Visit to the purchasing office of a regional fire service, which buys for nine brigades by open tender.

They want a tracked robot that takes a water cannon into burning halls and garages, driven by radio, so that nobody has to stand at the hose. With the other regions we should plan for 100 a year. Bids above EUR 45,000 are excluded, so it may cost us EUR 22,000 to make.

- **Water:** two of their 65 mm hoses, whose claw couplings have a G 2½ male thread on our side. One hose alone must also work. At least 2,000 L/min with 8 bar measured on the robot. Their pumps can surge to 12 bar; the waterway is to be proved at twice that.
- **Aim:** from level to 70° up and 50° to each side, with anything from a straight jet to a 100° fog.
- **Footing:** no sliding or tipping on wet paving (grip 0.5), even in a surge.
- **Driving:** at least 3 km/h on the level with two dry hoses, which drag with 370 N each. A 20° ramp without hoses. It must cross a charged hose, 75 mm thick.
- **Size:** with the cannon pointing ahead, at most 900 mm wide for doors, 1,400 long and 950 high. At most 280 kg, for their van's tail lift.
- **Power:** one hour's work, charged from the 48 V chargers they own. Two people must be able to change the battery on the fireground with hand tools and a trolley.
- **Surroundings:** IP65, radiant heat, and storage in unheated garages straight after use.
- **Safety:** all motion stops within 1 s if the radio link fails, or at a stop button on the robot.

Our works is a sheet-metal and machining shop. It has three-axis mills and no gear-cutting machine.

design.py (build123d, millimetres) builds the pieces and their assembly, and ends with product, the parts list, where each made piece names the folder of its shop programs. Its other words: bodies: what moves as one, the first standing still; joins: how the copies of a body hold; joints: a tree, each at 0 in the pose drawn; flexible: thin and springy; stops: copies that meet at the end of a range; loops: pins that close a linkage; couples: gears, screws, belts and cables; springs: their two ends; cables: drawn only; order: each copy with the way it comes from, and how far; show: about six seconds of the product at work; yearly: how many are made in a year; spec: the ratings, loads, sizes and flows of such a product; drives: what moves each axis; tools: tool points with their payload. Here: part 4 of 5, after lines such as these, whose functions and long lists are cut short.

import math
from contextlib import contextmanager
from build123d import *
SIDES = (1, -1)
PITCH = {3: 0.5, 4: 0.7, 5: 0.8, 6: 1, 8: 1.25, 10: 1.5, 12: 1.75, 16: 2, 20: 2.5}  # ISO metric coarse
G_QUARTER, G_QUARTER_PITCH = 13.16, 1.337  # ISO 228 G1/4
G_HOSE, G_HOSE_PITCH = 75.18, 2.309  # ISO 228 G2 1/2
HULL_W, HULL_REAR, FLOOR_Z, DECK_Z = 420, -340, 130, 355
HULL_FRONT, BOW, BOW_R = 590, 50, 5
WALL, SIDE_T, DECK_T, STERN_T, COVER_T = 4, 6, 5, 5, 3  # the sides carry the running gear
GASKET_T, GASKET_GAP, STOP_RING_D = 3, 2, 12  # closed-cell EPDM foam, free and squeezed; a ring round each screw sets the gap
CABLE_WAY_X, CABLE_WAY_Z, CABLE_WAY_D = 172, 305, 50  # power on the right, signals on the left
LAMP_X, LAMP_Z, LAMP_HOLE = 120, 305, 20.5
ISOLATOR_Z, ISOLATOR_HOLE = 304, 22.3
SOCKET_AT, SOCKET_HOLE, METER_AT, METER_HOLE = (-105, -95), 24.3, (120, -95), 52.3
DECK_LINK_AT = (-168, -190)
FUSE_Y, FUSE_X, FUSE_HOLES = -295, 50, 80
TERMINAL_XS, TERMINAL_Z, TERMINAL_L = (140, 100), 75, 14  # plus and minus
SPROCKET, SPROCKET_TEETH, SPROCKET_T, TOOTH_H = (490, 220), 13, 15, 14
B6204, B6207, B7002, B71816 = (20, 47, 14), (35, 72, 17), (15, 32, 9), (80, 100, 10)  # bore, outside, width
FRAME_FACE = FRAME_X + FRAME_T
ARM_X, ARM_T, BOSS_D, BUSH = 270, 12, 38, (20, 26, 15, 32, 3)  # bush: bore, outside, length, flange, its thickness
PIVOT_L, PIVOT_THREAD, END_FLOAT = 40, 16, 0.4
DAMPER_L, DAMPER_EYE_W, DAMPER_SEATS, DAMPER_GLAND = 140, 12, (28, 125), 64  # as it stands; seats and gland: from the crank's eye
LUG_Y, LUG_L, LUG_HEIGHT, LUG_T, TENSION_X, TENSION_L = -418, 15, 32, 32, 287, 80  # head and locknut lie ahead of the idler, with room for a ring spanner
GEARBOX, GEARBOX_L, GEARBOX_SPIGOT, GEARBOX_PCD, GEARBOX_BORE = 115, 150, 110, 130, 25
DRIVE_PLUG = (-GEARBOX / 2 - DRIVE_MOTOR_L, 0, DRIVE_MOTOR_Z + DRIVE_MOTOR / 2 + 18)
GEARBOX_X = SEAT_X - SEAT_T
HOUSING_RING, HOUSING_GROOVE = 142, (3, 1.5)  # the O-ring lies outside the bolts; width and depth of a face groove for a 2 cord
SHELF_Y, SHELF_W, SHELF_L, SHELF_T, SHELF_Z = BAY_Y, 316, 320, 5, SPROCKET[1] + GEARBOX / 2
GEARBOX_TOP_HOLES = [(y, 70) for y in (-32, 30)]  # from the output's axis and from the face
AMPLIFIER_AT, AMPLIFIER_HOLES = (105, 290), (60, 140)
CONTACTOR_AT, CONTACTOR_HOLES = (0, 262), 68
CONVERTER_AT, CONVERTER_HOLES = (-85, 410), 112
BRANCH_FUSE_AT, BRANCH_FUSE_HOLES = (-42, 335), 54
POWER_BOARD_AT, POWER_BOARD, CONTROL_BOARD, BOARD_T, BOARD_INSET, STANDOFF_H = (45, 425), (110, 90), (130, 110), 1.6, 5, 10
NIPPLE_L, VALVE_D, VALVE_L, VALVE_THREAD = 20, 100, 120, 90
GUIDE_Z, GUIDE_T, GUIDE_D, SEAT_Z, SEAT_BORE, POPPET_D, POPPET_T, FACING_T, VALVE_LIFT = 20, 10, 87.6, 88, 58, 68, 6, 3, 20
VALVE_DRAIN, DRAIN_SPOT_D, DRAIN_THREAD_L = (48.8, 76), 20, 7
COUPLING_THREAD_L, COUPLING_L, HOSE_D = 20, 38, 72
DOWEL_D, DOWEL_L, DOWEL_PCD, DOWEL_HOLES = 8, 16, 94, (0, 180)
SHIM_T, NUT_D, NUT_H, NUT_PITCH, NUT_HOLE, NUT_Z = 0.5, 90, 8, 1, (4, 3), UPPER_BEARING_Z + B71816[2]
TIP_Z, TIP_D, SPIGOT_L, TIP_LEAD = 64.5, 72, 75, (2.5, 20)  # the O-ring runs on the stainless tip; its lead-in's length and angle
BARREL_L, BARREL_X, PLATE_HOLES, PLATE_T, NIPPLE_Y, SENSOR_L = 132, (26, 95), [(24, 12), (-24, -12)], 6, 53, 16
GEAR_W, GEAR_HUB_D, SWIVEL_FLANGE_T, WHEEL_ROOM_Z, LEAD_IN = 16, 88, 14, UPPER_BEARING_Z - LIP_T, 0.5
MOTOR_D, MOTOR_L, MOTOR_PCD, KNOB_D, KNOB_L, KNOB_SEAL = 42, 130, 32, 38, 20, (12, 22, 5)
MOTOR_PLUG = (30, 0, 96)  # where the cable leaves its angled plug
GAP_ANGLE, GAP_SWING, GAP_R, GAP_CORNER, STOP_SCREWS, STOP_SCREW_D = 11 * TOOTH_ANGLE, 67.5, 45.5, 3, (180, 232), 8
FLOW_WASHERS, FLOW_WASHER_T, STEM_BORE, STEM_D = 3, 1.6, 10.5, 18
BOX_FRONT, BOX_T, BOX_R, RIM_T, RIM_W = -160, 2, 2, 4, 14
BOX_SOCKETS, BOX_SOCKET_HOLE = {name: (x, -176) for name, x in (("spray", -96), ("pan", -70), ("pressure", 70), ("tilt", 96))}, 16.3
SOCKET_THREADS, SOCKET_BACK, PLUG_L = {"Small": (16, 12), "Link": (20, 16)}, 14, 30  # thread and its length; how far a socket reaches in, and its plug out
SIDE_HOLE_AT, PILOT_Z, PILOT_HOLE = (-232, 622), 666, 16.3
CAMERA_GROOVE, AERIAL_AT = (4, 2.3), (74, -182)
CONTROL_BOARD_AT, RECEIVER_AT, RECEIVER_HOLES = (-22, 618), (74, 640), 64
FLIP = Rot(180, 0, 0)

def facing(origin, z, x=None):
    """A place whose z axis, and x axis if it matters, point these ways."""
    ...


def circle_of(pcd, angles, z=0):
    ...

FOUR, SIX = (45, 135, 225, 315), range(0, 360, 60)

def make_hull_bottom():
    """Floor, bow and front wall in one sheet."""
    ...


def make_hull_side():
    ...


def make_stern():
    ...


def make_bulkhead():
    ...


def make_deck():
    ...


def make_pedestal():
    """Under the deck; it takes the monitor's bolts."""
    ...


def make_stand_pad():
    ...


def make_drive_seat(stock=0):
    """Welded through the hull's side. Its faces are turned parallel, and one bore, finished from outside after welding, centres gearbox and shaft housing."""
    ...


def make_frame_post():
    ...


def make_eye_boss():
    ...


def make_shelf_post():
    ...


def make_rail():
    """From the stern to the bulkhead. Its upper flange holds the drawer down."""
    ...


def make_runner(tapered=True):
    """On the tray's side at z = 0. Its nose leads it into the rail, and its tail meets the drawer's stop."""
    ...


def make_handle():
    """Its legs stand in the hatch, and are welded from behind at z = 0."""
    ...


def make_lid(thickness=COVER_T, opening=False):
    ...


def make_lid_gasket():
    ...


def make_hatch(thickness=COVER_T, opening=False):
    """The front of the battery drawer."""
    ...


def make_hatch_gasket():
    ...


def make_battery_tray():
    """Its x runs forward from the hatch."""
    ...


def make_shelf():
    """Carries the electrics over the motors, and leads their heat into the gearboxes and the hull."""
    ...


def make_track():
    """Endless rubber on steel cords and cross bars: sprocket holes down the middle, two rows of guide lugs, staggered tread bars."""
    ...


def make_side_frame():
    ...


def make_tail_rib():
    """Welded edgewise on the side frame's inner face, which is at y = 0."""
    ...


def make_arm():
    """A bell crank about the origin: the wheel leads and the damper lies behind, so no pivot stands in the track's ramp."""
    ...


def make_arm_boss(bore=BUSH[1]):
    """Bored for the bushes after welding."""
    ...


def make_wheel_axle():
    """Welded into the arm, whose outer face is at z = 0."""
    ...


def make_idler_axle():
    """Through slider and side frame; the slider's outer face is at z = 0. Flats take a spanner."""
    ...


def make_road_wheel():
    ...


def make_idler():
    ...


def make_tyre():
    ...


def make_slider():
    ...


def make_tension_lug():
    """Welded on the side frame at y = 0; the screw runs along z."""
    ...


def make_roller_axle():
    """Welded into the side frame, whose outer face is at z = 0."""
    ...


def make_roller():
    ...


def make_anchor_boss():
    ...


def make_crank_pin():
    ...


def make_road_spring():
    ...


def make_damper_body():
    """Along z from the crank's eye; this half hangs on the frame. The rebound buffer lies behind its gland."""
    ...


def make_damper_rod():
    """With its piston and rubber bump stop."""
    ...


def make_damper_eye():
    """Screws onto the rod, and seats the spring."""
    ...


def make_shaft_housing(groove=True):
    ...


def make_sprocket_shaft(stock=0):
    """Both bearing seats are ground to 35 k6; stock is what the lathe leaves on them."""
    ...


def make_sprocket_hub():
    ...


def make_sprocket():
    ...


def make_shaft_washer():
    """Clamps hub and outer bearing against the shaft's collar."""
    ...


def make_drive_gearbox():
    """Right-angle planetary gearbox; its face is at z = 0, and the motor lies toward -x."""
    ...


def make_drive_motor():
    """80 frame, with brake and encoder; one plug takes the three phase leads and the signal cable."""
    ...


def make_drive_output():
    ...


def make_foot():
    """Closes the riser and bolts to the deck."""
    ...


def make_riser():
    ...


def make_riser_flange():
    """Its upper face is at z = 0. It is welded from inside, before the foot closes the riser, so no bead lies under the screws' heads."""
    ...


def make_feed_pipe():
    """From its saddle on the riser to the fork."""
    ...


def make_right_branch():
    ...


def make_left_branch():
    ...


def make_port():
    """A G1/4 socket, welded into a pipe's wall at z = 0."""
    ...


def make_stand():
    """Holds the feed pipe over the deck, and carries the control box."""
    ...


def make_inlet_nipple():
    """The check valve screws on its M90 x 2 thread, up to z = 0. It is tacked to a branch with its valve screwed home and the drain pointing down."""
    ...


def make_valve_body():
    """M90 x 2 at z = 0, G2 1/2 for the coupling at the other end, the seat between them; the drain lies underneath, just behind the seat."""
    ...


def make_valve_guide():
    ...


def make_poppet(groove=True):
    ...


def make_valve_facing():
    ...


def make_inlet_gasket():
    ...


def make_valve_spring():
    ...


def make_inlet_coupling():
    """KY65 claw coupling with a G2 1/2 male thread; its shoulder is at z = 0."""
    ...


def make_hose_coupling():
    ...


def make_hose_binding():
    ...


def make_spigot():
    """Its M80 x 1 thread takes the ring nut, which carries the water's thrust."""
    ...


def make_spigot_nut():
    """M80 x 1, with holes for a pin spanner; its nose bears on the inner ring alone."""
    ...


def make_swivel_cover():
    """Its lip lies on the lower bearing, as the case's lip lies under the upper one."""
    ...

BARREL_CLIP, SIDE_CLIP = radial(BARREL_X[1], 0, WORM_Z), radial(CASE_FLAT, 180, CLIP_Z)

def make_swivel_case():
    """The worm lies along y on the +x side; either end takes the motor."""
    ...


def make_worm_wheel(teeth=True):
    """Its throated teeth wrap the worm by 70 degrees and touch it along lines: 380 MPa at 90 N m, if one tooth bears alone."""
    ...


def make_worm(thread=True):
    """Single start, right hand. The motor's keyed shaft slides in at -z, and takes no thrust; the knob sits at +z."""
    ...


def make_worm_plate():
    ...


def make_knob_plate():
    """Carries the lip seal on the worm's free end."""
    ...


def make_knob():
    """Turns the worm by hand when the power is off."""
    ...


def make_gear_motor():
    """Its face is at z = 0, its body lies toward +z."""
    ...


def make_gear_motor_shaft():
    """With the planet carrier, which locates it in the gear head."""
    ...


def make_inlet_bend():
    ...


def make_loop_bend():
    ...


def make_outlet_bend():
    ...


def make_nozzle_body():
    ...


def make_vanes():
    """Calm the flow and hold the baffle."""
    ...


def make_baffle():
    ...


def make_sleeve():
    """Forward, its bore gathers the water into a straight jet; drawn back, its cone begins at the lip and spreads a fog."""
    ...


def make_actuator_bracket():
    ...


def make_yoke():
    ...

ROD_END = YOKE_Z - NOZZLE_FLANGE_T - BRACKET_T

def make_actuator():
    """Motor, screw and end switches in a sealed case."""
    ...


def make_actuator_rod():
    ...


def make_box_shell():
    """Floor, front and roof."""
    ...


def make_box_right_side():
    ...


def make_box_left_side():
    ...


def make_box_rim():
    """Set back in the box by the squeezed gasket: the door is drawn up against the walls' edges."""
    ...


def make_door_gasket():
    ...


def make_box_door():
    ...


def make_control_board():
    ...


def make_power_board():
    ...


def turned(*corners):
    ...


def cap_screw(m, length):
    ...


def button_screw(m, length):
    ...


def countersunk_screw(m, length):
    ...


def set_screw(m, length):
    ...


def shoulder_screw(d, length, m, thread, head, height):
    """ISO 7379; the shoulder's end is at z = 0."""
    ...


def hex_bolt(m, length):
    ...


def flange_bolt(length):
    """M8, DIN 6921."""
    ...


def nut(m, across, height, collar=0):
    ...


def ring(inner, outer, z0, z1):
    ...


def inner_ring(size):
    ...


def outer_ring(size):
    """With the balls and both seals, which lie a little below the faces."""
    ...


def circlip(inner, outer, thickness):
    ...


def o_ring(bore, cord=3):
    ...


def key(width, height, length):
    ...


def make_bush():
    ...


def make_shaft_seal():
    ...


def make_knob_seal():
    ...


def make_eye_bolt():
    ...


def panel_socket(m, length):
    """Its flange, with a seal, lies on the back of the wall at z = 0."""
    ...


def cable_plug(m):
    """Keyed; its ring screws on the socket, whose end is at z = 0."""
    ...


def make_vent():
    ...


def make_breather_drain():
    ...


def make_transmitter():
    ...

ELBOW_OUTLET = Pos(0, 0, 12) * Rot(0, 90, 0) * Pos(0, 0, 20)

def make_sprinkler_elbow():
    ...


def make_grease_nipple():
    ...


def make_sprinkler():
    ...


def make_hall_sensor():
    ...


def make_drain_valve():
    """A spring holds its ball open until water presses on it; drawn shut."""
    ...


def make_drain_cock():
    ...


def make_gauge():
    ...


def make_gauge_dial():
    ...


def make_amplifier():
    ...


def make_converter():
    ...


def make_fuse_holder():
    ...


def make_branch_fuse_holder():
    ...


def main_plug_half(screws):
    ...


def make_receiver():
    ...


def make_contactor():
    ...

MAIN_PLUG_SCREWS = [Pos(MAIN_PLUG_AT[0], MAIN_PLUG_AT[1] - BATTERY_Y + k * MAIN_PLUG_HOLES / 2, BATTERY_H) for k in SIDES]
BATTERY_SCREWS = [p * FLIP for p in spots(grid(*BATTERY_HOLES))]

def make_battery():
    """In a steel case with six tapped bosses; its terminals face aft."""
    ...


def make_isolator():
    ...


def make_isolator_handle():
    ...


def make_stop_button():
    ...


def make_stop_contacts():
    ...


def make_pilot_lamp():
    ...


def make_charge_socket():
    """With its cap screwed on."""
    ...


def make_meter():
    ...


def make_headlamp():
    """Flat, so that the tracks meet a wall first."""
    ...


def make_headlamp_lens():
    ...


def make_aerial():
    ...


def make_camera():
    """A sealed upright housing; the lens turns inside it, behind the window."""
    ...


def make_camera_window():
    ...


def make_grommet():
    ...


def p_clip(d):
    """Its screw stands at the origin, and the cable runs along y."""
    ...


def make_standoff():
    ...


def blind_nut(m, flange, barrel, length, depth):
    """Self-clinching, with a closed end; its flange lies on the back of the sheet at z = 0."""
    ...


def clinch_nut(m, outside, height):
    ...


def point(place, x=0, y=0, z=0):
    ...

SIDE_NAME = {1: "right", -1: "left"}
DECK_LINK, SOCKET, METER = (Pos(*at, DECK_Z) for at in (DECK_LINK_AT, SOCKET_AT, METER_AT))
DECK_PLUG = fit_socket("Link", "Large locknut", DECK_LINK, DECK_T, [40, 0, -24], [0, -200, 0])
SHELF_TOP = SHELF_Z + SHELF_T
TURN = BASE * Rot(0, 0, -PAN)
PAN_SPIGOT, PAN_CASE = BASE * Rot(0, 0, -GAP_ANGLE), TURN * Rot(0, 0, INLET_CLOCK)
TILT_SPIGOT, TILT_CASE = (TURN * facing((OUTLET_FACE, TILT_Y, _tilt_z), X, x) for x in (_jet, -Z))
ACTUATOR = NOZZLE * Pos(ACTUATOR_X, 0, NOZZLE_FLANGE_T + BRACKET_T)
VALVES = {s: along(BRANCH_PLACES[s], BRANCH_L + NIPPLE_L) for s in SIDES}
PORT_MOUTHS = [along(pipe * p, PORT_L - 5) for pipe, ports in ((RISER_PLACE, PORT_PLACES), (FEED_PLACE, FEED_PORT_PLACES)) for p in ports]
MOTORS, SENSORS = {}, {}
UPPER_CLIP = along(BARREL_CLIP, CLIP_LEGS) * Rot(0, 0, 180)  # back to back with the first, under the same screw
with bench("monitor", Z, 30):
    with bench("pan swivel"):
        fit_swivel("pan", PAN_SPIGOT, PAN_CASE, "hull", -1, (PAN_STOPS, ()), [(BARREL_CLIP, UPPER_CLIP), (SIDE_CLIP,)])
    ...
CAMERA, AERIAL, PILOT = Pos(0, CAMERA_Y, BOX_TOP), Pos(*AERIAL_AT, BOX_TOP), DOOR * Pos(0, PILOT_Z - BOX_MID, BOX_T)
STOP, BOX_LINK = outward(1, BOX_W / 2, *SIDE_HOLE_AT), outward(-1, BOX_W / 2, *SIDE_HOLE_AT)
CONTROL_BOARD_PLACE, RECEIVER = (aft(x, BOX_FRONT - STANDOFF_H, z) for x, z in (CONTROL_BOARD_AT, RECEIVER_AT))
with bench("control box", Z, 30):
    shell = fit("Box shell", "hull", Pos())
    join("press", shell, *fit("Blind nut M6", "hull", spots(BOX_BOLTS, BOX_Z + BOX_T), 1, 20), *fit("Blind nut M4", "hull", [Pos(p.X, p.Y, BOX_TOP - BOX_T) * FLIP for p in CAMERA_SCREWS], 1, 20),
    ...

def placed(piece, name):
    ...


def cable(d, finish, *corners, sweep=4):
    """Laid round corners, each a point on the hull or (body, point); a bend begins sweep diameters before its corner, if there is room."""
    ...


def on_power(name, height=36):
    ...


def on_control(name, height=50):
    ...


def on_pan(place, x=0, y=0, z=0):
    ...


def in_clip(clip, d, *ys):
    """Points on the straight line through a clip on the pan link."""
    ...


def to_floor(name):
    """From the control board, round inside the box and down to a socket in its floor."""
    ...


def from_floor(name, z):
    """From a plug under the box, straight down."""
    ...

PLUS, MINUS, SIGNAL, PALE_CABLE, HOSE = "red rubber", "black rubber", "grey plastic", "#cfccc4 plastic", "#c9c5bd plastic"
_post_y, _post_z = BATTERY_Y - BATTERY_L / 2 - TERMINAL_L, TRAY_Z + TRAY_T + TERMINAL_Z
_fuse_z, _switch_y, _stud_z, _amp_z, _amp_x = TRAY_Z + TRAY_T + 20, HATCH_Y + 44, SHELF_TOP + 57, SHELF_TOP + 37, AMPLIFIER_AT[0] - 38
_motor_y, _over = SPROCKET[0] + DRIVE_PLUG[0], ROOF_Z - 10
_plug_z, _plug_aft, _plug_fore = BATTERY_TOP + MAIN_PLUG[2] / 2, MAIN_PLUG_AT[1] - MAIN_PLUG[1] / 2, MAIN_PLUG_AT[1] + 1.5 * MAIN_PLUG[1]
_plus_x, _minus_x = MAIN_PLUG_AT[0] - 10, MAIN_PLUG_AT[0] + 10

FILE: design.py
# Every lead to the drawer lies in a loop on the battery's top: it comes out by 200, and then fuse, terminals and plugs lie in the open.
POWER_CABLES = [
    cable(8, PLUS, (TERMINAL_XS[0], _post_y, _post_z), (TERMINAL_XS[0], FUSE_Y, _post_z), (TERMINAL_XS[0], FUSE_Y, _fuse_z), (FUSE_X + 33, FUSE_Y, _fuse_z)),
    cable(8, PLUS, (FUSE_X - 33, FUSE_Y, _fuse_z), (-20, FUSE_Y, _fuse_z), (-12, _switch_y + 34, _post_z + 8), (-12, _switch_y + 34, ISOLATOR_Z), (-12, _switch_y, ISOLATOR_Z)),
    cable(8, PLUS, (_plus_x, _switch_y, _plug_z), (_plus_x, _plug_aft, _plug_z)),
    cable(8, MINUS, (TERMINAL_XS[1], _post_y, _post_z), (TERMINAL_XS[1], -290, _post_z), (TERMINAL_XS[1], -290, _plug_z), (_minus_x, -290, _plug_z), (_minus_x, _plug_aft, _plug_z)),
    cable(8, PLUS, *[(x, y, _plug_z) for x, y in ((_plus_x, _plug_fore), (_plus_x, 120), (96, 120), (96, -24))], (164, -24, 314), (164, 212, 314),
          (70, 212, _stud_z), (48, CONTACTOR_AT[1] - 13, _stud_z), (6, CONTACTOR_AT[1] - 13, _stud_z)),
    cable(8, MINUS, *[(x, y, _plug_z) for x, y in ((_minus_x, _plug_fore), (_minus_x, 106), (84, 106), (84, -38))], (178, -38, 302), (178, 206, 302),
          (AMPLIFIER_AT[0] - 30, 196, _amp_z - 4), (AMPLIFIER_AT[0] - 30, AMPLIFIER_AT[1] - 50, _amp_z)),
    cable(6, MINUS, (_amp_x, 305, _amp_z), (-_amp_x, 305, _amp_z)),
    *[cable(6, PLUS, (s * 6, CONTACTOR_AT[1] + 13, _stud_z), (s * 28, CONTACTOR_AT[1] + 13, _stud_z), (s * 48, CONTACTOR_AT[1] + 13, _amp_z), (s * _amp_x, CONTACTOR_AT[1] + 13, _amp_z)) for s in SIDES],
    *[cable(d, "orange rubber", *[(s * x, _motor_y + y, z) for x, z in ((AMPLIFIER_AT[0] + 38, _amp_z), (192, _amp_z), (192, SPROCKET[1]), (GEARBOX_X + DRIVE_PLUG[2], SPROCKET[1]))], sweep=6)
      for s in SIDES for d, y in ((5, -20), (5, -8), (5, 4), (7, 18))],
    cable(6, PLUS, (-6, CONTACTOR_AT[1] - 13, _stud_z), (BRANCH_FUSE_AT[0], CONTACTOR_AT[1] - 13, _stud_z), (BRANCH_FUSE_AT[0], 324, _stud_z), (BRANCH_FUSE_AT[0], 324, SHELF_TOP + 22)),
    cable(4, PLUS, (BRANCH_FUSE_AT[0], BRANCH_FUSE_AT[1] + 21, SHELF_TOP + 15), (BRANCH_FUSE_AT[0], CONVERTER_AT[1] - 35, SHELF_TOP + 15)),
    cable(4, MINUS, (-_amp_x - 8, AMPLIFIER_AT[1] + 50, _amp_z), (-_amp_x - 8, 355, _amp_z), (-_amp_x - 8, 364, SHELF_TOP + 27), (-_amp_x - 8, CONVERTER_AT[1] - 35, SHELF_TOP + 27)),
    cable(6, MINUS, (*SOCKET_AT, DECK_Z - 30), (*SOCKET_AT, 302), (SOCKET_AT[0], 30, 302), (-50, 30, 302), (-50, -170, 302), (SOCKET_AT[0], -240, 302), (SOCKET_AT[0], FUSE_Y, 302), (SOCKET_AT[0], FUSE_Y, _post_z), (SOCKET_AT[0], _post_y, _post_z)),
    *[cable(2, core, (METER_AT[0] + k * 8, METER_AT[1], DECK_Z - 36), *[(METER_AT[0] + k * 8, y, 300) for y in (METER_AT[1], 20 + k * 3)],
            *[(60 - k * 3, y, z) for y, z in ((20 + k * 3, 300), (-280, 300), (-280, _post_z), (_post_y, _post_z))])
      for k, core in zip(SIDES, (PLUS, MINUS))],
    cable(6, MINUS, (-60, CONVERTER_AT[1] + 9, SHELF_TOP + 32), (-60, CONVERTER_AT[1] + 9, _over), *on_power("converter", _over - SHELF_Z - STANDOFF_H - BOARD_T)),
    cable(4, SIGNAL, (18, CONTACTOR_AT[1] + 20, SHELF_TOP + 22), (41, 325, SHELF_TOP + 22), (41, 345, SHELF_TOP + 44.6), *on_power("contactor")),
    *[cable(5, SIGNAL, (s * (_amp_x + 8), AMPLIFIER_AT[1] + 40, SHELF_TOP + 44), (s * (_amp_x + 8), AMPLIFIER_AT[1] + 40, _over + 6), *on_power(f"{SIDE_NAME[s]} amplifier", 57)) for s in SIDES],
    *[cable(4, MINUS, (s * LAMP_X, HULL_FRONT - 16, LAMP_Z), (s * LAMP_X, 545, LAMP_Z), (s * LAMP_X * 0.7, 500, LAMP_Z + 20), *on_power(f"{SIDE_NAME[s]} lamp")) for s in SIDES],
]
LINK = [
    cable(8, MINUS, *on_control("link", -SIDE_HOLE_AT[0] + BOX_FRONT - STANDOFF_H - BOARD_T)[::-1], point(BOX_LINK, z=-BOX_T - SOCKET_BACK), sweep=6),
    cable(10, MINUS, point(BOX_PLUG, z=PLUG_L), (-228, *SIDE_HOLE_AT), (-205, -215, 530), (*DECK_LINK_AT, 470), point(DECK_PLUG, z=PLUG_L), sweep=6),
    cable(10, MINUS, point(DECK_LINK, z=-DECK_T - SOCKET_BACK), (*DECK_LINK_AT, CABLE_WAY_Z - 3), (-CABLE_WAY_X, 195, CABLE_WAY_Z), (-CABLE_WAY_X + 14, 255, _over), (-CABLE_WAY_X + 14, 459, _over),
          *on_power("link", _over - SHELF_Z - STANDOFF_H - BOARD_T), sweep=6),
]
_plug_x = MOTOR_PLUG[0]
# Those for pan, tilt and spray each hang in a loop from the box to a clip beside the pan axis, long enough for 65 degrees either way and too short to reach a track.
MONITOR_CABLES = [
    cable(6, MINUS, *from_floor("pan", 385), (-175, -30, 385), *in_clip(PAN_CASE * UPPER_CLIP, 6, 70, -80), on_pan(MOTORS["pan"], _plug_x, 0, 55), on_pan(MOTORS["pan"], *MOTOR_PLUG), sweep=8),
    cable(6, PALE_CABLE, *from_floor("tilt", 390), (165, -80, 390), *in_clip(PAN_CASE * SIDE_CLIP, 6, -80, 56), *in_clip(TILT_CASE * BARREL_CLIP, 6, 140, -80),
          on_pan(MOTORS["tilt"], _plug_x, 0, 55), on_pan(MOTORS["tilt"], *MOTOR_PLUG), sweep=8),
    cable(6, MINUS, *from_floor("spray", 398), (-185, -75, 398), *in_clip(PAN_CASE * BARREL_CLIP, 6, -70, 45), on_pan(TURN, -110, 190, -40),
          ("tilt", point(ACTUATOR, 0, 90, 24)), ("tilt", point(ACTUATOR, 0, 26, 24)), sweep=8),
    cable(4, MINUS, on_pan(SENSORS["pan"], z=20), on_pan(SENSORS["pan"], z=42), on_pan(TURN, 108, 0, 14), on_pan(TURN, 96, 62, 0), on_pan(TURN, 0, 84, -14),
          on_pan(TURN, -64, 150, -16), on_pan(TURN, -64, 186, -16), on_pan(TURN, -64, 186, 13), sweep=6),
    cable(4, MINUS, on_pan(SENSORS["tilt"], z=20), on_pan(SENSORS["tilt"], z=40), on_pan(TURN, 88, 262, 104), on_pan(TURN, 88, 280, 10), on_pan(TURN, 88, 351, 10), on_pan(TURN, 88, 351, -13), sweep=8),
    cable(5, MINUS, *from_floor("pressure", 430), (150, -135, 418), point(PORT_MOUTHS[2], z=95), point(PORT_MOUTHS[2], z=60)),
]
BOX_CABLES = [
    *[cable(5, SIGNAL, *to_floor(name)) for name in BOX_SOCKETS],
    cable(5, SIGNAL, point(STOP, z=-BOX_T - 44), *on_control("stop", 60.4)),
    cable(3, SIGNAL, point(RECEIVER, 0, -8, 20), point(RECEIVER, 0, -8, 38), *on_control("receiver", 36.4)),
    cable(3, MINUS, point(AERIAL, z=-10), (*AERIAL_AT, RECEIVER_AT[1] + 26)),
    cable(5, MINUS, point(CAMERA), point(CAMERA, z=-24), *on_control("camera", 26)),
    cable(3, SIGNAL, point(PILOT, z=-22), point(PILOT, z=-36), (20, -225, 645), *on_control("pilot", 24)),
]
HOSES = [cable(HOSE_D, HOSE, point(VALVES[s], z=VALVE_L + COUPLING_L + 72), point(VALVES[s], z=VALVE_L + COUPLING_L + 170), *rest, sweep=3) for s, rest in (
    (1, [(232, -900, HOSE_D / 2), (215, -1150, HOSE_D / 2)]), (-1, [(-262, -900, HOSE_D / 2), (-245, -1150, HOSE_D / 2)]))]


if __name__ == "__main__":
    assembly = Compound(children=[
        *placed(make_hull_bottom(), "Hull bottom"),  # Hull bottom
        *placed(make_hull_side(), "Hull side"),  # Hull side
        *placed(make_drive_seat(), "Drive seat"),  # Drive seat
        *placed(make_frame_post(), "Frame post"),  # Frame post
        *placed(make_rail(), "Rail"),  # Rail
        *placed(make_shelf_post(), "Shelf post"),  # Shelf post
        *placed(make_bulkhead(), "Bulkhead"),  # Bulkhead
        *placed(make_stern(), "Stern"),  # Stern
        *placed(make_deck(), "Deck"),  # Deck
        *placed(make_pedestal(), "Pedestal"),  # Pedestal
        *placed(make_stand_pad(), "Stand pad"),  # Stand pad
        *placed(make_eye_boss(), "Eye boss"),  # Eye boss
        *placed(make_lid(), "Lid"),  # Lid
        *placed(make_hatch(), "Hatch"),  # Hatch
        *placed(make_battery_tray(), "Battery tray"),  # Battery tray
        *placed(make_handle(), "Handle"),  # Handle
        *placed(make_runner(), "Runner"),  # Runner
        *placed(make_lid_gasket(), "Lid gasket"),  # Lid gasket
        *placed(make_hatch_gasket(), "Hatch gasket"),  # Hatch gasket
        *placed(make_door_gasket(), "Door gasket"),  # Door gasket
        *placed(make_valve_facing(), "Valve facing"),  # Valve facing
        *placed(make_inlet_gasket(), "Inlet gasket"),  # Inlet gasket
        *placed(make_shelf(), "Shelf"),  # Shelf
        *placed(make_shaft_housing(), "Shaft housing"),  # Shaft housing
        *placed(make_sprocket_shaft(), "Sprocket shaft"),  # Sprocket shaft
        *placed(make_sprocket_hub(), "Sprocket hub"),  # Sprocket hub
        *placed(make_sprocket(), "Sprocket"),  # Sprocket
        *placed(make_shaft_washer(), "Shaft washer"),  # Shaft washer
        *placed(make_side_frame(), "Side frame"),  # Side frame
        *placed(make_tail_rib(), "Tail rib"),  # Tail rib
        *placed(make_roller_axle(), "Roller axle"),  # Roller axle
        *placed(make_tension_lug(), "Tension lug"),  # Tension lug
        *placed(make_arm(), "Arm"),  # Arm
        *placed(make_arm_boss(), "Arm boss"),  # Arm boss
        *placed(make_wheel_axle(), "Wheel axle"),  # Wheel axle
        *placed(make_slider(), "Slider"),  # Slider
        *placed(make_idler_axle(), "Idler axle"),  # Idler axle
        *placed(make_anchor_boss(), "Anchor boss"),  # Anchor boss
        *placed(make_crank_pin(), "Crank pin"),  # Crank pin
        *placed(make_road_spring(), "Road spring"),  # Road spring
        *placed(make_road_wheel(), "Road wheel"),  # Road wheel
        *placed(make_tyre(), "Tyre"),  # Tyre
        *placed(make_idler(), "Idler"),  # Idler
        *placed(make_roller(), "Roller"),  # Roller
        *placed(make_riser(), "Riser"),  # Riser
        *placed(make_feed_pipe(), "Feed pipe"),  # Feed pipe
        *placed(make_foot(), "Foot"),  # Foot
        *placed(make_riser_flange(), "Riser flange"),  # Riser flange
        *placed(make_port(), "Port"),  # Port
        *placed(make_stand(), "Stand"),  # Stand
        *placed(make_right_branch(), "Right branch"),  # Right branch
        *placed(make_left_branch(), "Left branch"),  # Left branch
        *placed(make_inlet_nipple(), "Inlet nipple"),  # Inlet nipple
        *placed(make_valve_body(), "Valve body"),  # Valve body
        *placed(make_poppet(), "Poppet"),  # Poppet
        *placed(make_valve_spring(), "Valve spring"),  # Valve spring
        *placed(make_valve_guide(), "Valve guide"),  # Valve guide
        *placed(make_spigot(), "Spigot"),  # Spigot
        *placed(make_swivel_cover(), "Swivel cover"),  # Swivel cover
        *placed(make_swivel_case(), "Swivel case"),  # Swivel case
        *placed(make_worm_wheel(), "Worm wheel"),  # Worm wheel
        *placed(make_worm(), "Worm"),  # Worm
        *placed(make_worm_plate(), "Worm plate"),  # Worm plate
        *placed(make_knob_plate(), "Knob plate"),  # Knob plate
        *placed(make_knob(), "Knob"),  # Knob
        *placed(make_inlet_bend(), "Inlet bend"),  # Inlet bend
        *placed(make_loop_bend(), "Loop bend"),  # Loop bend
        *placed(make_outlet_bend(), "Outlet bend"),  # Outlet bend
        *placed(make_nozzle_body(), "Nozzle body"),  # Nozzle body
        *placed(make_vanes(), "Vanes"),  # Vanes
        *placed(make_baffle(), "Baffle"),  # Baffle
        *placed(make_sleeve(), "Sleeve"),  # Sleeve
        *placed(make_actuator_bracket(), "Actuator bracket"),  # Actuator bracket
        *placed(make_yoke(), "Yoke"),  # Yoke
        *placed(make_box_shell(), "Box shell"),  # Box shell
        *placed(make_box_right_side(), "Box right side"),  # Box right side
        *placed(make_box_left_side(), "Box left side"),  # Box left side
        *placed(make_box_rim(), "Box rim"),  # Box rim
        *placed(make_box_door(), "Box door"),  # Box door
        *placed(make_control_board(), "Control board"),  # Control board
        *placed(make_power_board(), "Power board"),  # Power board
        *placed(make_spigot_nut(), "Spigot nut"),  # Spigot nut
        *placed(make_track(), "Track"),  # Track
        *placed(make_drive_gearbox(), "Drive gearbox"),  # Drive gearbox
        *placed(make_drive_motor(), "Drive motor"),  # Drive motor
        *placed(make_drive_output(), "Drive output"),  # Drive output
        *placed(inner_ring(B6207), "Shaft bearing inner ring"),  # Shaft bearing inner ring
        *placed(outer_ring(B6207), "Shaft bearing outer ring"),  # Shaft bearing outer ring

        *placed(inner_ring(B71816), "Swivel bearing inner ring"),  # Swivel bearing inner ring
        *placed(outer_ring(B71816), "Swivel bearing outer ring"),  # Swivel bearing outer ring
        *placed(circlip(62, 75, 2.5), "Housing circlip"),  # Housing circlip
        *placed(circlip(40.7, 49.5, 1.75), "Wheel circlip"),  # Wheel circlip
        *placed(circlip(15.2, 21, 1), "Roller circlip"),  # Roller circlip
        *placed(circlip(11.5, 17, 1), "Damper circlip"),  # Damper circlip
        *placed(ring(B71816[0] + 0.1, GEAR_HUB_D, 0, SHIM_T), "Swivel shim"),  # Swivel shim
        *placed(ring(B7002[0] + 0.05, 21, 0, SHIM_T), "Worm shim"),  # Worm shim
        *placed(circlip(55, 65, 2), "Vane circlip"),  # Vane circlip
        *placed(ring(STEM_BORE, STEM_D, 0, FLOW_WASHER_T), "Flow washer"),  # Flow washer
        *placed(make_shaft_seal(), "Shaft seal"),  # Shaft seal
        *placed(make_knob_seal(), "Knob seal"),  # Knob seal
        *placed(key(8, 7, 40), "Gearbox key"),  # Gearbox key
        *placed(key(10, 8, 32), "Hub key"),  # Hub key
        *placed(key(6, 6, 20), "Wheel key"),  # Wheel key
        *placed(key(3, 3, 16), "Motor key"),  # Motor key
        *placed(make_bush(), "Arm bush"),  # Arm bush
        *placed(shoulder_screw(BUSH[0], PIVOT_L, PIVOT_THREAD, 22, 30, 14), "Pivot screw"),  # Pivot screw
        *placed(flange_bolt(45), "Housing bolt"),  # Housing bolt
        *placed(flange_bolt(20), "Housing screw"),  # Housing screw
        *placed(ring(8.7, 14, 0, 1), "Bonded seal"),  # Bonded seal
        *placed(blind_nut(6, 11.1, 7.8, 12.2, 8.5), "Blind nut M6"),  # Blind nut M6
        *placed(blind_nut(4, 7.95, 5.2, 11.2, 7.5), "Blind nut M4"),  # Blind nut M4
        *placed(make_standoff(), "Standoff"),  # Standoff
        *placed(ring(6.4, STOP_RING_D, 0, GASKET_GAP), "Stop ring"),  # Stop ring
        *placed(make_grommet(), "Grommet"),  # Grommet
        *placed(p_clip(6), "Cable clip"),  # Cable clip
        *placed(make_damper_body(), "Damper body"),  # Damper body
        *placed(make_damper_rod(), "Damper rod"),  # Damper rod
        *placed(make_damper_eye(), "Damper eye"),  # Damper eye
        *placed(make_amplifier(), "Amplifier"),  # Amplifier
        *placed(make_contactor(), "Contactor"),  # Contactor
        *placed(make_converter(), "Converter"),  # Converter
        *placed(make_battery(), "Battery"),  # Battery
        *placed(make_fuse_holder(), "Fuse holder"),  # Fuse holder
        *placed(make_branch_fuse_holder(), "Branch fuse holder"),  # Branch fuse holder
        *placed(main_plug_half(screws=True), "Battery socket"),  # Battery socket
        *placed(main_plug_half(screws=False), "Battery plug"),  # Battery plug
        *placed(make_isolator(), "Isolator"),  # Isolator
        *placed(make_isolator_handle(), "Isolator handle"),  # Isolator handle
        *placed(make_charge_socket(), "Charge socket"),  # Charge socket
        *placed(nut(24, 30, 5), "Socket nut"),  # Socket nut
        *placed(make_meter(), "Meter"),  # Meter
        *placed(nut(52, 60, 8), "Meter nut"),  # Meter nut
        *placed(make_headlamp(), "Headlamp"),  # Headlamp
        *placed(make_headlamp_lens(), "Headlamp lens"),  # Headlamp lens
        *placed(nut(20, 30, 10), "Lamp nut"),  # Lamp nut
        *placed(make_vent(), "Vent"),  # Vent
        *placed(nut(32, 36, 5), "Vent locknut"),  # Vent locknut
        *placed(make_breather_drain(), "Breather drain"),  # Breather drain
        *placed(panel_socket(*SOCKET_THREADS["Link"]), "Link socket"),  # Link socket
        *placed(cable_plug(20), "Link plug"),  # Link plug
        *placed(nut(20, 24, 4), "Large locknut"),  # Large locknut
        *placed(panel_socket(*SOCKET_THREADS["Small"]), "Small socket"),  # Small socket
        *placed(cable_plug(16), "Small plug"),  # Small plug
        *placed(nut(16, 19, 3), "Small locknut"),  # Small locknut
        *placed(make_eye_bolt(), "Lifting eye"),  # Lifting eye
        *placed(make_inlet_coupling(), "Inlet coupling"),  # Inlet coupling
        *placed(make_hose_coupling(), "Hose coupling"),  # Hose coupling
        *placed(make_hose_binding(), "Hose binding"),  # Hose binding
        *placed(make_drain_cock(), "Drain cock"),  # Drain cock
        *placed(make_drain_valve(), "Drain valve"),  # Drain valve
        *placed(make_sprinkler(), "Sprinkler"),  # Sprinkler
        *placed(make_sprinkler_elbow(), "Sprinkler elbow"),  # Sprinkler elbow
        *placed(make_transmitter(), "Pressure transmitter"),  # Pressure transmitter
        *placed(make_gauge(), "Gauge"),  # Gauge
        *placed(make_gauge_dial(), "Gauge dial"),  # Gauge dial
        *placed(make_gear_motor(), "Gear motor"),  # Gear motor
        *placed(make_gear_motor_shaft(), "Gear motor shaft"),  # Gear motor shaft
        *placed(make_grease_nipple(), "Grease nipple"),  # Grease nipple
        *placed(make_hall_sensor(), "Reference sensor"),  # Reference sensor
        *placed(make_actuator(), "Actuator"),  # Actuator
        *placed(make_actuator_rod(), "Actuator rod"),  # Actuator rod
        *placed(make_receiver(), "Receiver"),  # Receiver
        *placed(make_aerial(), "Aerial"),  # Aerial
        *placed(nut(10, 14, 3), "Aerial nut"),  # Aerial nut
        *placed(make_stop_button(), "Stop button"),  # Stop button
        *placed(make_stop_contacts(), "Stop contacts"),  # Stop contacts
        *placed(make_pilot_lamp(), "Pilot lamp"),  # Pilot lamp
        *placed(nut(16, 19, 3), "Pilot nut"),  # Pilot nut
        *placed(make_camera(), "Camera"),  # Camera
        *placed(make_camera_window(), "Camera window"),  # Camera window
        *placed(cap_screw(8, 25), "Sprocket screw"),  # Sprocket screw
        *placed(cap_screw(STOP_SCREW_D, 25), "Stop screw"),  # Stop screw
        *placed(cap_screw(STOP_SCREW_D, 12), "Plug screw"),  # Plug screw
        *placed(hex_bolt(8, 40), "Drawer stop"),  # Drawer stop
        *placed(countersunk_screw(5, 12), "Runner screw"),  # Runner screw
        *placed(cap_screw(5, 25), "Socket screw"),  # Socket screw
        *placed(cap_screw(12, 30), "Frame screw"),  # Frame screw
        *placed(hex_bolt(12, TENSION_L), "Tension screw"),  # Tension screw
        *placed(nut(12, 18, 10.8), "Tension locknut"),  # Tension locknut
        *placed(ring(21, 37, 0, 3), "Idler washer"),  # Idler washer
        *placed(ring(17, 30, 0, 3), "Wheel washer"),  # Wheel washer
        *placed(nut(20, 30, 18, 6), "Idler nut"),  # Idler nut
        *placed(nut(16, 24, 14.8, 4.8), "Wheel nut"),  # Wheel nut
        *placed(nut(16, 24, 8), "Pivot locknut"),  # Pivot locknut
        *placed(cap_screw(4, 8), "Unit screw"),  # Unit screw
        *placed(cap_screw(3, 5), "Board screw"),  # Board screw
        *placed(cap_screw(3, 6), "Receiver screw"),  # Receiver screw
        *placed(cap_screw(6, 16), "Shelf screw"),  # Shelf screw
        *placed(button_screw(6, 16), "Cover screw"),  # Cover screw
        *placed(button_screw(6, 12), "Battery screw"),  # Battery screw
        *placed(cap_screw(6, 14), "Box screw"),  # Box screw
        *placed(cap_screw(6, 12), "Rod screw"),  # Rod screw
        *placed(cap_screw(5, 10), "Clip screw"),  # Clip screw
        *placed(turned((0, 0), (DOWEL_D, 0, 0.8), (DOWEL_D, DOWEL_L, 0.8), (0, DOWEL_L)), "Dowel"),  # Dowel
        *placed(hex_bolt(16, 35), "Foot bolt"),  # Foot bolt
        *placed(hex_bolt(10, 25), "Stand bolt"),  # Stand bolt
        *placed(cap_screw(6, 18), "Riser bolt"),  # Riser bolt
        *placed(cap_screw(6, 55), "Case screw"),  # Case screw
        *placed(cap_screw(6, 22), "Joint screw"),  # Joint screw
        *placed(cap_screw(6, 18), "Outlet screw"),  # Outlet screw
        *placed(cap_screw(6, 25), "Nozzle screw"),  # Nozzle screw
        *placed(countersunk_screw(4, 12), "Motor screw"),  # Motor screw
        *placed(cap_screw(5, 16), "Plate screw"),  # Plate screw
        *placed(set_screw(5, 12), "Knob set screw"),  # Knob set screw
        *placed(cap_screw(4, 12), "Actuator screw"),  # Actuator screw
        *placed(cap_screw(10, 40), "Baffle screw"),  # Baffle screw
        *placed(cap_screw(3, 10), "Yoke screw"),  # Yoke screw
        *placed(cap_screw(4, 12), "Camera screw"),  # Camera screw
        *placed(button_screw(4, 12), "Door screw"),  # Door screw
        *placed(clinch_nut(4, 7.9, 2), "Tray nut"),  # Tray nut
        *placed(inner_ring(B6204), "Wheel bearing inner ring"),  # Wheel bearing inner ring
        *placed(outer_ring(B6204), "Wheel bearing outer ring"),  # Wheel bearing outer ring
        *placed(inner_ring(B7002), "Worm bearing inner ring"),  # Worm bearing inner ring
        *placed(outer_ring(B7002), "Worm bearing outer ring"),  # Worm bearing outer ring
        *placed(o_ring(HOUSING_RING, 2), "Housing O-ring"),  # Housing O-ring
        *placed(o_ring(86), "Valve O-ring"),  # Valve O-ring
        *placed(o_ring(64), "Flange O-ring"),  # Flange O-ring
        *placed(o_ring(71), "Swivel O-ring"),  # Swivel O-ring
        *placed(o_ring(68), "Sleeve O-ring"),  # Sleeve O-ring
        *placed(ring(0, 6, 0, 3), "Magnet"),  # Magnet
    ])


def thread(male, d, pitch, z0, z1):
    return {"male": male, "d": d, "pitch": pitch, "from": [0, 0, z0], "to": [0, 0, z1]}


def tapped(places, m, depth):
    return [{"male": False, "d": m, "pitch": PITCH[m], "from": point(p), "to": point(p, z=-depth)} for p in places]


RED, BOX_RED, DARK_RED, BLACK, GREY, PALE = "#9a161e paint", "#b0181e paint", "#7e1420 paint", "black paint", "grey paint", "#d6d3ce paint"
RUBBER, ANODISED, ZINC, STAINLESS = "black rubber", "black anodised", "zinc steel", "stainless steel"
DRIVE = "brushless servo motor 48 V 850 W 3000 rpm with encoder and 4 N m brake, on a right-angle planetary gearbox 30:1"
DAMPER = "coil-over damper with bushed 12 mm eyes, 145 extended, stroke 26, with rubber bump and rebound stops, without spring"
GEAR_MOTOR = "planetary gear motor 42 mm, 24 V 50 W, 60 rpm, 5 N m, keyed 8 mm shaft, encoder, sealed"
SWIVEL_BEARING = "thin section angular contact ball bearing 71816, 80 x 100 x 10, 25 degrees, sealed, 15 kN"
WORM_BEARING = "angular contact ball bearing 7002, 15 x 32 x 9, 25 degrees, 3.2 kN static"
MAIN_PLUG_UNIT = "two-pole battery connector 120 A, keyed, both halves"
ACTUATOR_UNIT = "electric linear actuator 24 V, 400 N, 5 mm/s, stroke 25, end switches, sealed"
COUPLING = "fire hose claw coupling DN65, both halves with gaskets and hose binding, 2.5 inch BSP male"
ISOLATOR_UNIT, STOP_UNIT = "battery isolator switch 48 V 150 A, IP67", "sealed mushroom stop switch, latching, two NC contacts 24 V 10 A, IP67"
HEADLAMP, GAUGE = "LED headlamp 24 V 10 W, IP67", "glycerine-filled stainless gauge, 50 dial, 16 bar, G1/4 at the back"
CAMERA_UNIT = "pan-tilt camera 24 V 12 W with video transmitter, IP66"
GEARBOX_THREADS = tapped(circle_of(GEARBOX_PCD, FOUR), 8, 18) + tapped([facing((y, s * GEARBOX / 2, -x), (0, s, 0)) for s in SIDES for y, x in GEARBOX_TOP_HOLES], 6, 14)
BATTERY_THREADS = tapped(BATTERY_SCREWS, 6, 12) + tapped(MAIN_PLUG_SCREWS, 5, 11)

product = {
    "name": "Tracked firefighting robot with water monitor",
    "yearly": 100,
    "pieces": {
        "Hull bottom": {"folder": "hull_bottom", "material": "mild steel S235", "finish": RED},
        "Hull side": {"folder": "hull_side", "material": "structural steel S355", "finish": RED},
        "Drive seat": {"folder": "drive_seat", "material": "mild steel S235", "finish": RED},
        "Frame post": {"folder": "frame_post", "material": "mild steel S235", "finish": RED},
        "Rail": {"folder": "rail", "material": "mild steel S235", "finish": RED},
        "Shelf post": {"folder": "shelf_post", "material": "mild steel S235", "finish": RED},
        "Bulkhead": {"folder": "bulkhead", "material": "mild steel S235", "finish": RED},
        "Stern": {"folder": "stern", "material": "mild steel S235", "finish": RED},
        "Deck": {"folder": "deck", "material": "mild steel S235", "finish": RED},
        "Pedestal": {"folder": "pedestal", "material": "mild steel S235", "finish": RED},
        "Stand pad": {"folder": "stand_pad", "material": "mild steel S235", "finish": RED},
        "Eye boss": {"folder": "eye_boss", "material": "mild steel S235", "finish": RED},
        "Lid": {"folder": "lid", "material": "mild steel S235", "finish": RED},
        "Hatch": {"folder": "hatch", "material": "mild steel S235", "finish": RED},
        "Battery tray": {"folder": "battery_tray", "material": "mild steel S235", "finish": RED},
        "Handle": {"folder": "handle", "material": "mild steel S235", "finish": RED},
        "Runner": {"folder": "runner", "material": "acetal (POM)", "finish": "black plastic"},
        "Lid gasket": {"folder": "lid_gasket", "material": "foam", "finish": RUBBER},
        "Hatch gasket": {"folder": "hatch_gasket", "material": "foam", "finish": RUBBER},
        "Door gasket": {"folder": "door_gasket", "material": "foam", "finish": RUBBER},
        "Valve facing": {"folder": "valve_facing", "material": "rubber EPDM", "finish": RUBBER},
        "Inlet gasket": {"folder": "inlet_gasket", "material": "rubber EPDM", "finish": RUBBER},
        "Shelf": {"folder": "shelf", "material": "aluminium 5052-H32", "finish": "aluminium"},
        "Shaft housing": {"folder": "shaft_housing", "material": "aluminium 6061-T6", "finish": ANODISED},
        "Sprocket shaft": {"folder": "sprocket_shaft", "material": "alloy steel 42CrMo4", "finish": "blackened steel"},
        "Sprocket hub": {"folder": "sprocket_hub", "material": "steel C45", "finish": ZINC},
        "Sprocket": {"folder": "sprocket", "material": "wear steel 450 HB", "finish": BLACK},
        "Shaft washer": {"folder": "shaft_washer", "material": "structural steel S355", "finish": ZINC},
        "Side frame": {"folder": "side_frame", "material": "structural steel S355", "finish": BLACK},
        "Tail rib": {"folder": "tail_rib", "material": "structural steel S355", "finish": BLACK},
        "Roller axle": {"folder": "roller_axle", "material": "stainless steel 304", "finish": BLACK},
        "Tension lug": {"folder": "tension_lug", "material": "structural steel S355", "finish": BLACK, "threads": tapped([Pos(0, TENSION_X - FRAME_FACE, LUG_L)], 12, LUG_L)},
        "Arm": {"folder": "arm", "material": "structural steel S355", "finish": GREY},
        "Arm boss": {"folder": "arm_boss", "material": "structural steel S355", "finish": GREY},
        "Wheel axle": {"folder": "wheel_axle", "material": "structural steel S355", "finish": GREY},
        "Slider": {"folder": "slider", "material": "structural steel S355", "finish": ZINC},
        "Idler axle": {"folder": "idler_axle", "material": "alloy steel 42CrMo4", "finish": ZINC},
        "Anchor boss": {"folder": "anchor_boss", "material": "stainless steel 304", "finish": BLACK},
        "Crank pin": {"folder": "crank_pin", "material": "stainless steel 304", "finish": GREY},
        "Road spring": {"folder": "road_spring", "material": "spring steel", "finish": RED},
        "Road wheel": {"folder": "road_wheel", "material": "aluminium 6061-T6", "finish": ANODISED},
        "Tyre": {"folder": "tyre", "material": "rubber NR", "finish": RUBBER},
        "Idler": {"folder": "idler", "material": "aluminium 6061-T6", "finish": ANODISED},
        "Roller": {"folder": "roller", "material": "acetal (POM)", "finish": "black plastic"},
        "Riser": {"folder": "riser", "material": "stainless steel 304", "finish": DARK_RED},
        "Feed pipe": {"folder": "feed_pipe", "material": "stainless steel 304", "finish": DARK_RED},
        "Foot": {"folder": "foot", "material": "stainless steel 304", "finish": DARK_RED},
        "Riser flange": {"folder": "riser_flange", "material": "stainless steel 304", "finish": DARK_RED},
        "Port": {"folder": "port", "material": "stainless steel 304", "finish": DARK_RED},
        "Stand": {"folder": "stand", "material": "stainless steel 304", "finish": DARK_RED},
        "Right branch": {"folder": "right_branch", "material": "stainless steel 304", "finish": DARK_RED},
        "Left branch": {"folder": "left_branch", "material": "stainless steel 304", "finish": DARK_RED},
        "Inlet nipple": {"folder": "inlet_nipple", "material": "stainless steel 304", "finish": DARK_RED, "threads": [thread(True, VALVE_THREAD, 2, 4.5, GUIDE_Z)]},
        "Valve body": {"folder": "valve_body", "material": "aluminium 6061-T6", "finish": ANODISED, "threads": [thread(False, VALVE_THREAD, 2, 5, GUIDE_Z - 3), thread(False, G_HOSE, G_HOSE_PITCH, VALVE_L - COUPLING_THREAD_L + 2.5, VALVE_L)]},
        "Poppet": {"folder": "poppet", "material": "brass C360", "finish": "brass"},
        "Valve spring": {"folder": "valve_spring", "material": "stainless steel 304", "finish": STAINLESS},
        "Valve guide": {"folder": "valve_guide", "material": "stainless steel 304", "finish": STAINLESS},
        "Spigot": {"folder": "spigot", "material": "stainless steel 304", "finish": STAINLESS, "threads": [thread(True, B71816[0], NUT_PITCH, NUT_Z + 1.5, TIP_Z)]},
        "Swivel cover": {"folder": "swivel_cover", "material": "aluminium 6061-T6", "finish": DARK_RED},
        "Swivel case": {"folder": "swivel_case", "material": "aluminium 6061-T6", "finish": DARK_RED},
        "Worm wheel": {"folder": "worm_wheel", "material": "phosphor bronze", "finish": "bronze"},
        "Worm": {"folder": "worm", "material": "stainless steel 420", "finish": STAINLESS},
        "Worm plate": {"folder": "worm_plate", "material": "structural steel S355", "finish": DARK_RED},
        "Knob plate": {"folder": "knob_plate", "material": "structural steel S355", "finish": DARK_RED},
        "Knob": {"folder": "knob", "material": "aluminium 6061-T6", "finish": ANODISED},
        "Inlet bend": {"folder": "inlet_bend", "material": "aluminium A356", "finish": DARK_RED},
        "Loop bend": {"folder": "loop_bend", "material": "aluminium A356", "finish": DARK_RED},
        "Outlet bend": {"folder": "outlet_bend", "material": "aluminium A356", "finish": DARK_RED},
        "Nozzle body": {"folder": "nozzle_body", "material": "aluminium 6061-T6", "finish": DARK_RED},
        "Vanes": {"folder": "vanes", "material": "aluminium 6061-T6", "finish": ANODISED},
        "Baffle": {"folder": "baffle", "material": "aluminium 6061-T6", "finish": ANODISED},
        "Sleeve": {"folder": "sleeve", "material": "aluminium 6061-T6", "finish": DARK_RED},
        "Actuator bracket": {"folder": "actuator_bracket", "material": "stainless steel 304", "finish": STAINLESS},
        "Yoke": {"folder": "yoke", "material": "stainless steel 304", "finish": STAINLESS},
        "Box shell": {"folder": "box_shell", "material": "mild steel S235", "finish": BOX_RED},
        "Box right side": {"folder": "box_right_side", "material": "mild steel S235", "finish": BOX_RED},
        "Box left side": {"folder": "box_left_side", "material": "mild steel S235", "finish": BOX_RED},
        "Box rim": {"folder": "box_rim", "material": "mild steel S235", "finish": BOX_RED},
        "Box door": {"folder": "box_door", "material": "mild steel S235", "finish": BOX_RED},
        "Control board": {"folder": "control_board", "material": "FR4", "finish": "green plastic"},
        "Power board": {"folder": "power_board", "material": "FR4", "finish": "green plastic"},
        "Spigot nut": {"folder": "spigot_nut", "material": "brass C360", "finish": "brass", "threads": [thread(False, B71816[0], NUT_PITCH, 0, NUT_H)]},
        "Track": {"bought": "rubber track 150 x 50 x 52 links, steel cords and cross bars, flame-retardant", "material": "rubber", "finish": RUBBER, "grams": 14000},
        "Drive gearbox": {"bought": DRIVE, "material": "aluminium and steel", "finish": "aluminium", "grams": 6800, "threads": GEARBOX_THREADS},
        "Drive motor": {"bought": DRIVE, "material": "aluminium and steel", "finish": BLACK, "grams": 4600},
        "Drive output": {"bought": DRIVE, "material": "steel", "finish": "steel", "grams": 650},
        "Shaft bearing inner ring": {"bought": "ball bearing 6207-2RS, 35 x 72 x 17", "material": "bearing steel", "finish": "steel", "grams": 100},
        "Shaft bearing outer ring": {"bought": "ball bearing 6207-2RS, 35 x 72 x 17", "material": "bearing steel", "finish": "steel", "grams": 190},
        "Swivel bearing inner ring": {"bought": SWIVEL_BEARING, "material": "stainless steel", "finish": "steel", "grams": 62},
        "Swivel bearing outer ring": {"bought": SWIVEL_BEARING, "material": "stainless steel", "finish": "steel", "grams": 89},
        "Housing circlip": {"bought": "bore circlip DIN 472 72 x 2.5", "material": "spring steel", "finish": "blackened steel", "grams": 19, "flexible": True},
        "Wheel circlip": {"bought": "bore circlip DIN 472 47 x 1.75", "material": "spring steel", "finish": "blackened steel", "grams": 6.5, "flexible": True},
        "Roller circlip": {"bought": "shaft circlip DIN 471 16 x 1", "material": "stainless steel", "finish": "steel", "grams": 0.8, "flexible": True},
        "Damper circlip": {"bought": "shaft circlip DIN 471 12 x 1", "material": "stainless steel", "finish": "steel", "grams": 0.5, "flexible": True},
        "Swivel shim": {"bought": "laminated shim ring 80 x 88 x 0.5 as fitted, peeled in layers of 0.025, stainless", "material": "stainless steel", "finish": STAINLESS, "grams": 4},
        "Worm shim": {"bought": "shim ring 15 x 21 x 0.5, steel, DIN 988, picked in steps of 0.05", "material": "steel", "finish": "steel", "grams": 0.7},
        "Vane circlip": {"bought": "bore circlip DIN 472 62 x 2, stainless", "material": "stainless steel", "finish": "steel", "grams": 11, "flexible": True},
        "Flow washer": {"bought": "small washer ISO 7092 M10, 10.5 x 18 x 1.6, stainless", "material": "stainless steel", "finish": STAINLESS, "grams": 2.1},
        "Shaft seal": {"bought": "lip seal with dust lip for a 50 shaft in a 72 bore, 8 wide, NBR", "material": "rubber NBR", "finish": RUBBER, "grams": 30},
        "Knob seal": {"bought": "lip seal with dust lip for a 12 shaft in a 22 bore, 5 wide, NBR", "material": "rubber NBR", "finish": RUBBER, "grams": 3},
        "Gearbox key": {"bought": "parallel key DIN 6885 A 8 x 7 x 40", "material": "steel C45", "finish": "steel", "grams": 17},
        "Hub key": {"bought": "parallel key DIN 6885 A 10 x 8 x 32", "material": "steel C45", "finish": "steel", "grams": 19},
        "Wheel key": {"bought": "parallel key DIN 6885 A 6 x 6 x 20", "material": "steel C45", "finish": "steel", "grams": 5},
        "Motor key": {"bought": "parallel key DIN 6885 A 3 x 3 x 16", "material": "steel C45", "finish": "steel", "grams": 1.1},
        "Arm bush": {"bought": "flanged sintered bush 20 x 26 x 15, flange 32 x 3", "material": "sintered bronze", "finish": "bronze", "grams": 28},
        "Pivot screw": {"bought": "shoulder screw 20 x 40, M16, ISO 7379, 12.9, zinc flake coated to ISO 10683", "material": "alloy steel 12.9", "finish": "grey zinc flake", "grams": 200, "threads": [thread(True, PIVOT_THREAD, 2, -22, 0)]},
        "Housing bolt": {"bought": "hex flange bolt M8 x 45, class 8.8, zinc plated, DIN 6921", "material": "zinc steel", "finish": ZINC, "grams": 26, "threads": [thread(True, 8, 1.25, -45, -23)]},
        "Housing screw": {"bought": "hex flange bolt M8 x 20, class 8.8, zinc plated, DIN 6921", "material": "zinc steel", "finish": ZINC, "grams": 16, "threads": [thread(True, 8, 1.25, -20, 0)]},
        "Bonded seal": {"bought": "bonded seal M8, 8.7 x 14 x 1, nitrile, 400 bar", "material": "zinc steel", "finish": ZINC, "grams": 0.6},
        "Blind nut M6": {"bought": "blind self-clinching nut M6, stainless", "material": "stainless steel", "finish": STAINLESS, "grams": 3.3, "threads": [thread(False, 6, 1, -1, 8.5)]},
        "Blind nut M4": {"bought": "blind self-clinching nut M4, stainless", "material": "stainless steel", "finish": STAINLESS, "grams": 1.4, "threads": [thread(False, 4, 0.7, -1, 7.5)]},
        "Standoff": {"bought": "blind clinch standoff M3 x 10, for a 4.2 hole", "material": "zinc steel", "finish": ZINC, "grams": 0.9, "threads": [thread(False, 3, 0.5, STANDOFF_H - 4, STANDOFF_H)]},
        "Stop ring": {"bought": "spacer ring 6.4 x 12 x 2, stainless", "material": "stainless steel", "finish": STAINLESS, "grams": 0.7},
        "Grommet": {"bought": "rubber grommet for a 50 mm hole, 50 x 40, 3 mm panel", "material": "rubber", "finish": RUBBER, "grams": 9},
        "Cable clip": {"bought": "rubber-lined P-clip for a 6 mm cable, M5", "material": "zinc steel", "finish": ZINC, "grams": 5},
        "Damper body": {"bought": DAMPER, "material": "steel", "finish": BLACK, "grams": 150},
        "Damper rod": {"bought": DAMPER, "material": "steel", "finish": "chrome", "grams": 40, "threads": [thread(True, 8, 1.25, DAMPER_SEATS[0] - 8, DAMPER_SEATS[0] + 4)]},
        "Damper eye": {"bought": "screw-on damper eye M8 with spring seat", "material": "steel", "finish": BLACK, "grams": 55, "threads": [thread(False, 8, 1.25, DAMPER_SEATS[0] - 11, DAMPER_SEATS[0] + 4)]},
        "Amplifier": {"bought": "brushless servo amplifier 48 V, 25 A, 50 A peak, CAN, brake output", "material": "aluminium", "finish": "dark grey paint", "grams": 520},
        "Contactor": {"bought": "sealed DC contactor 48 V 150 A, coil 24 V 2 W, with precharge resistor", "material": "plastic", "finish": "black plastic", "grams": 430},
        "Converter": {"bought": "DC-DC converter 48 V to 24 V, 15 A, fused input", "material": "aluminium", "finish": "aluminium", "grams": 480},
        "Battery": {"bought": "lithium iron phosphate battery pack 48 V 50 Ah, with protection board (BMS) and thermistor", "material": "steel and cells", "finish": "blue paint", "grams": 28000, "threads": BATTERY_THREADS},
        "Fuse holder": {"bought": "fuse holder with MEGA fuse 100 A 58 V", "material": "plastic", "finish": "black plastic", "grams": 90},
        "Branch fuse holder": {"bought": "fuse holder with blade fuse 15 A 58 V", "material": "plastic", "finish": "black plastic", "grams": 30},
        "Battery socket": {"bought": MAIN_PLUG_UNIT, "material": "PC", "finish": "grey plastic", "grams": 70},
        "Battery plug": {"bought": MAIN_PLUG_UNIT, "material": "PC", "finish": "grey plastic", "grams": 70},
        "Isolator": {"bought": ISOLATOR_UNIT, "material": "plastic", "finish": "black plastic", "grams": 160, "threads": [thread(True, 22, 1.5, 0, 8)]},
        "Isolator handle": {"bought": ISOLATOR_UNIT, "material": "zinc", "finish": "light grey paint", "grams": 50, "threads": [thread(False, 22, 1.5, 0, 9)]},
        "Charge socket": {"bought": "charging socket 3-pole 58 V 20 A, M24, with cap, IP67", "material": "brass", "finish": "nickel", "grams": 70, "threads": [thread(True, 24, 1.5, -30, 0)]},
        "Socket nut": {"bought": "panel nut M24 x 1.5", "material": "brass", "finish": "nickel", "grams": 10, "threads": [thread(False, 24, 1.5, 0, 5)]},
        "Meter": {"bought": "battery meter 48 V, 52 mm, IP67", "material": "plastic", "finish": "black plastic", "grams": 80, "threads": [thread(True, 52, 2, -36, 0)]},
        "Meter nut": {"bought": "panel nut M52 x 2", "material": "PA6", "finish": "black plastic", "grams": 9, "threads": [thread(False, 52, 2, 0, 8)]},
        "Headlamp": {"bought": HEADLAMP, "material": "aluminium", "finish": BLACK, "grams": 150, "threads": [thread(True, 20, 1.5, -16, 0)]},
        "Headlamp lens": {"bought": HEADLAMP, "material": "PC", "finish": "white plastic", "grams": 20},
        "Lamp nut": {"bought": "thin nut M20 x 1.5, ISO 8675", "material": "zinc steel", "finish": ZINC, "grams": 36, "threads": [thread(False, 20, 1.5, 0, 10)]},
        "Vent": {"bought": "battery burst vent with breather membrane, opens at 15 kPa, M32, IP67", "material": "aluminium", "finish": ANODISED, "grams": 45, "threads": [thread(True, 32, 1.5, -14, 0)]},
        "Vent locknut": {"bought": "gland locknut M32 x 1.5", "material": "brass", "finish": "nickel", "grams": 13, "threads": [thread(False, 32, 1.5, 0, 5)]},
        "Breather drain": {"bought": "breather drain M20, slotted stem, IP66", "material": "brass", "finish": "nickel", "grams": 40, "threads": [thread(True, 20, 1.5, -10, 0)]},
        "Link socket": {"bought": "sealed panel socket, 8 poles 10 A, M20, rear mounting, IP67", "material": "brass", "finish": "nickel", "grams": 38, "threads": [thread(True, 20, 1.5, 0, SOCKET_THREADS["Link"][1])]},
        "Link plug": {"bought": "keyed cable plug, 8 poles 10 A, M20 ring, IP67", "material": "PA6", "finish": "black plastic", "grams": 24, "threads": [thread(False, 20, 1.5, -6, 0)]},
        "Large locknut": {"bought": "gland locknut M20 x 1.5", "material": "brass", "finish": "nickel", "grams": 5, "threads": [thread(False, 20, 1.5, 0, 4)]},
        "Small socket": {"bought": "sealed panel socket, 7 poles 5 A, M16, rear mounting, IP67", "material": "brass", "finish": "nickel", "grams": 18, "threads": [thread(True, 16, 1, 0, SOCKET_THREADS["Small"][1])]},
        "Small plug": {"bought": "keyed cable plug, 7 poles 5 A, M16 ring, IP67", "material": "PA6", "finish": "black plastic", "grams": 14, "threads": [thread(False, 16, 1, -6, 0)]},
        "Small locknut": {"bought": "panel nut M16 x 1", "material": "brass", "finish": "nickel", "grams": 3, "threads": [thread(False, 16, 1, 0, 3)]},
        "Lifting eye": {"bought": "eye bolt DIN580 M12, 340 kg", "material": "forged steel C15E", "finish": "blackened steel", "grams": 163, "threads": [thread(True, 12, 1.75, -20.5, 0)]},
        "Inlet coupling": {"bought": COUPLING, "material": "aluminium", "finish": PALE, "grams": 390, "threads": [thread(True, G_HOSE, G_HOSE_PITCH, -COUPLING_THREAD_L, 0)]},
        "Hose coupling": {"bought": COUPLING, "material": "aluminium", "finish": PALE, "grams": 480},
        "Hose binding": {"bought": COUPLING, "material": "steel wire", "finish": "dark grey paint", "grams": 60},
        "Drain cock": {"bought": "mini ball valve G1/4, male to female, T handle, 25 bar, shut", "material": "brass", "finish": "nickel", "grams": 69, "threads": [thread(True, G_QUARTER, G_QUARTER_PITCH, -9, 0)]},
        "Drain valve": {"bought": "automatic drain valve G1/4, shuts above 0.3 bar, 25 bar", "material": "stainless steel", "finish": STAINLESS, "grams": 28, "threads": [thread(True, G_QUARTER, G_QUARTER_PITCH, -DRAIN_THREAD_L, 0)]},
        "Sprinkler": {"bought": "full-cone spray nozzle G1/4, 60 degrees, 4 L/min at 8 bar", "material": "brass", "finish": "brass", "grams": 25, "threads": [thread(True, G_QUARTER, G_QUARTER_PITCH, -10, 0)]},
        "Sprinkler elbow": {"bought": "90 degree elbow G1/4, male to female, 25 bar", "material": "brass", "finish": "brass", "grams": 45,
                            "threads": [thread(True, G_QUARTER, G_QUARTER_PITCH, -10, 0), {**thread(False, G_QUARTER, G_QUARTER_PITCH, 0, 0), "from": point(ELBOW_OUTLET), "to": point(ELBOW_OUTLET, z=-12)}]},
        "Pressure transmitter": {"bought": "pressure transmitter 16 bar, G1/4, 5 V, output 0.5 to 4.5 V, IP67", "material": "stainless steel", "finish": STAINLESS, "grams": 80, "threads": [thread(True, G_QUARTER, G_QUARTER_PITCH, -12, 0)]},
        "Gauge": {"bought": GAUGE, "material": "stainless steel", "finish": STAINLESS, "grams": 91, "threads": [thread(True, G_QUARTER, G_QUARTER_PITCH, -11, 0)]},
        "Gauge dial": {"bought": GAUGE, "material": "aluminium", "finish": "white paint", "grams": 3},
        "Gear motor": {"bought": GEAR_MOTOR, "material": "steel and zinc", "finish": BLACK, "grams": 780, "threads": tapped([p * FLIP for p in circle_of(MOTOR_PCD, FOUR)], 4, 8)},
        "Gear motor shaft": {"bought": GEAR_MOTOR, "material": "steel C45", "finish": "steel", "grams": 21},
        "Grease nipple": {"bought": "short cone grease nipple M6", "material": "zinc steel", "finish": ZINC, "grams": 3, "threads": [thread(True, 6, 1, -5.5, 0)]},
        "Reference sensor": {"bought": "Hall sensor M8, 5 V, IP67", "material": "stainless steel", "finish": STAINLESS, "grams": 12, "threads": [thread(True, 8, 1.25, -SENSOR_L, 0)]},
        "Actuator": {"bought": ACTUATOR_UNIT, "material": "aluminium", "finish": BLACK, "grams": 230, "threads": tapped([Pos(0, s * 10, 0) * FLIP for s in SIDES], 4, 10)},
        "Actuator rod": {"bought": ACTUATOR_UNIT, "material": "stainless steel", "finish": STAINLESS, "grams": 45, "threads": [thread(False, 6, 1, ROD_END - 12, ROD_END)]},
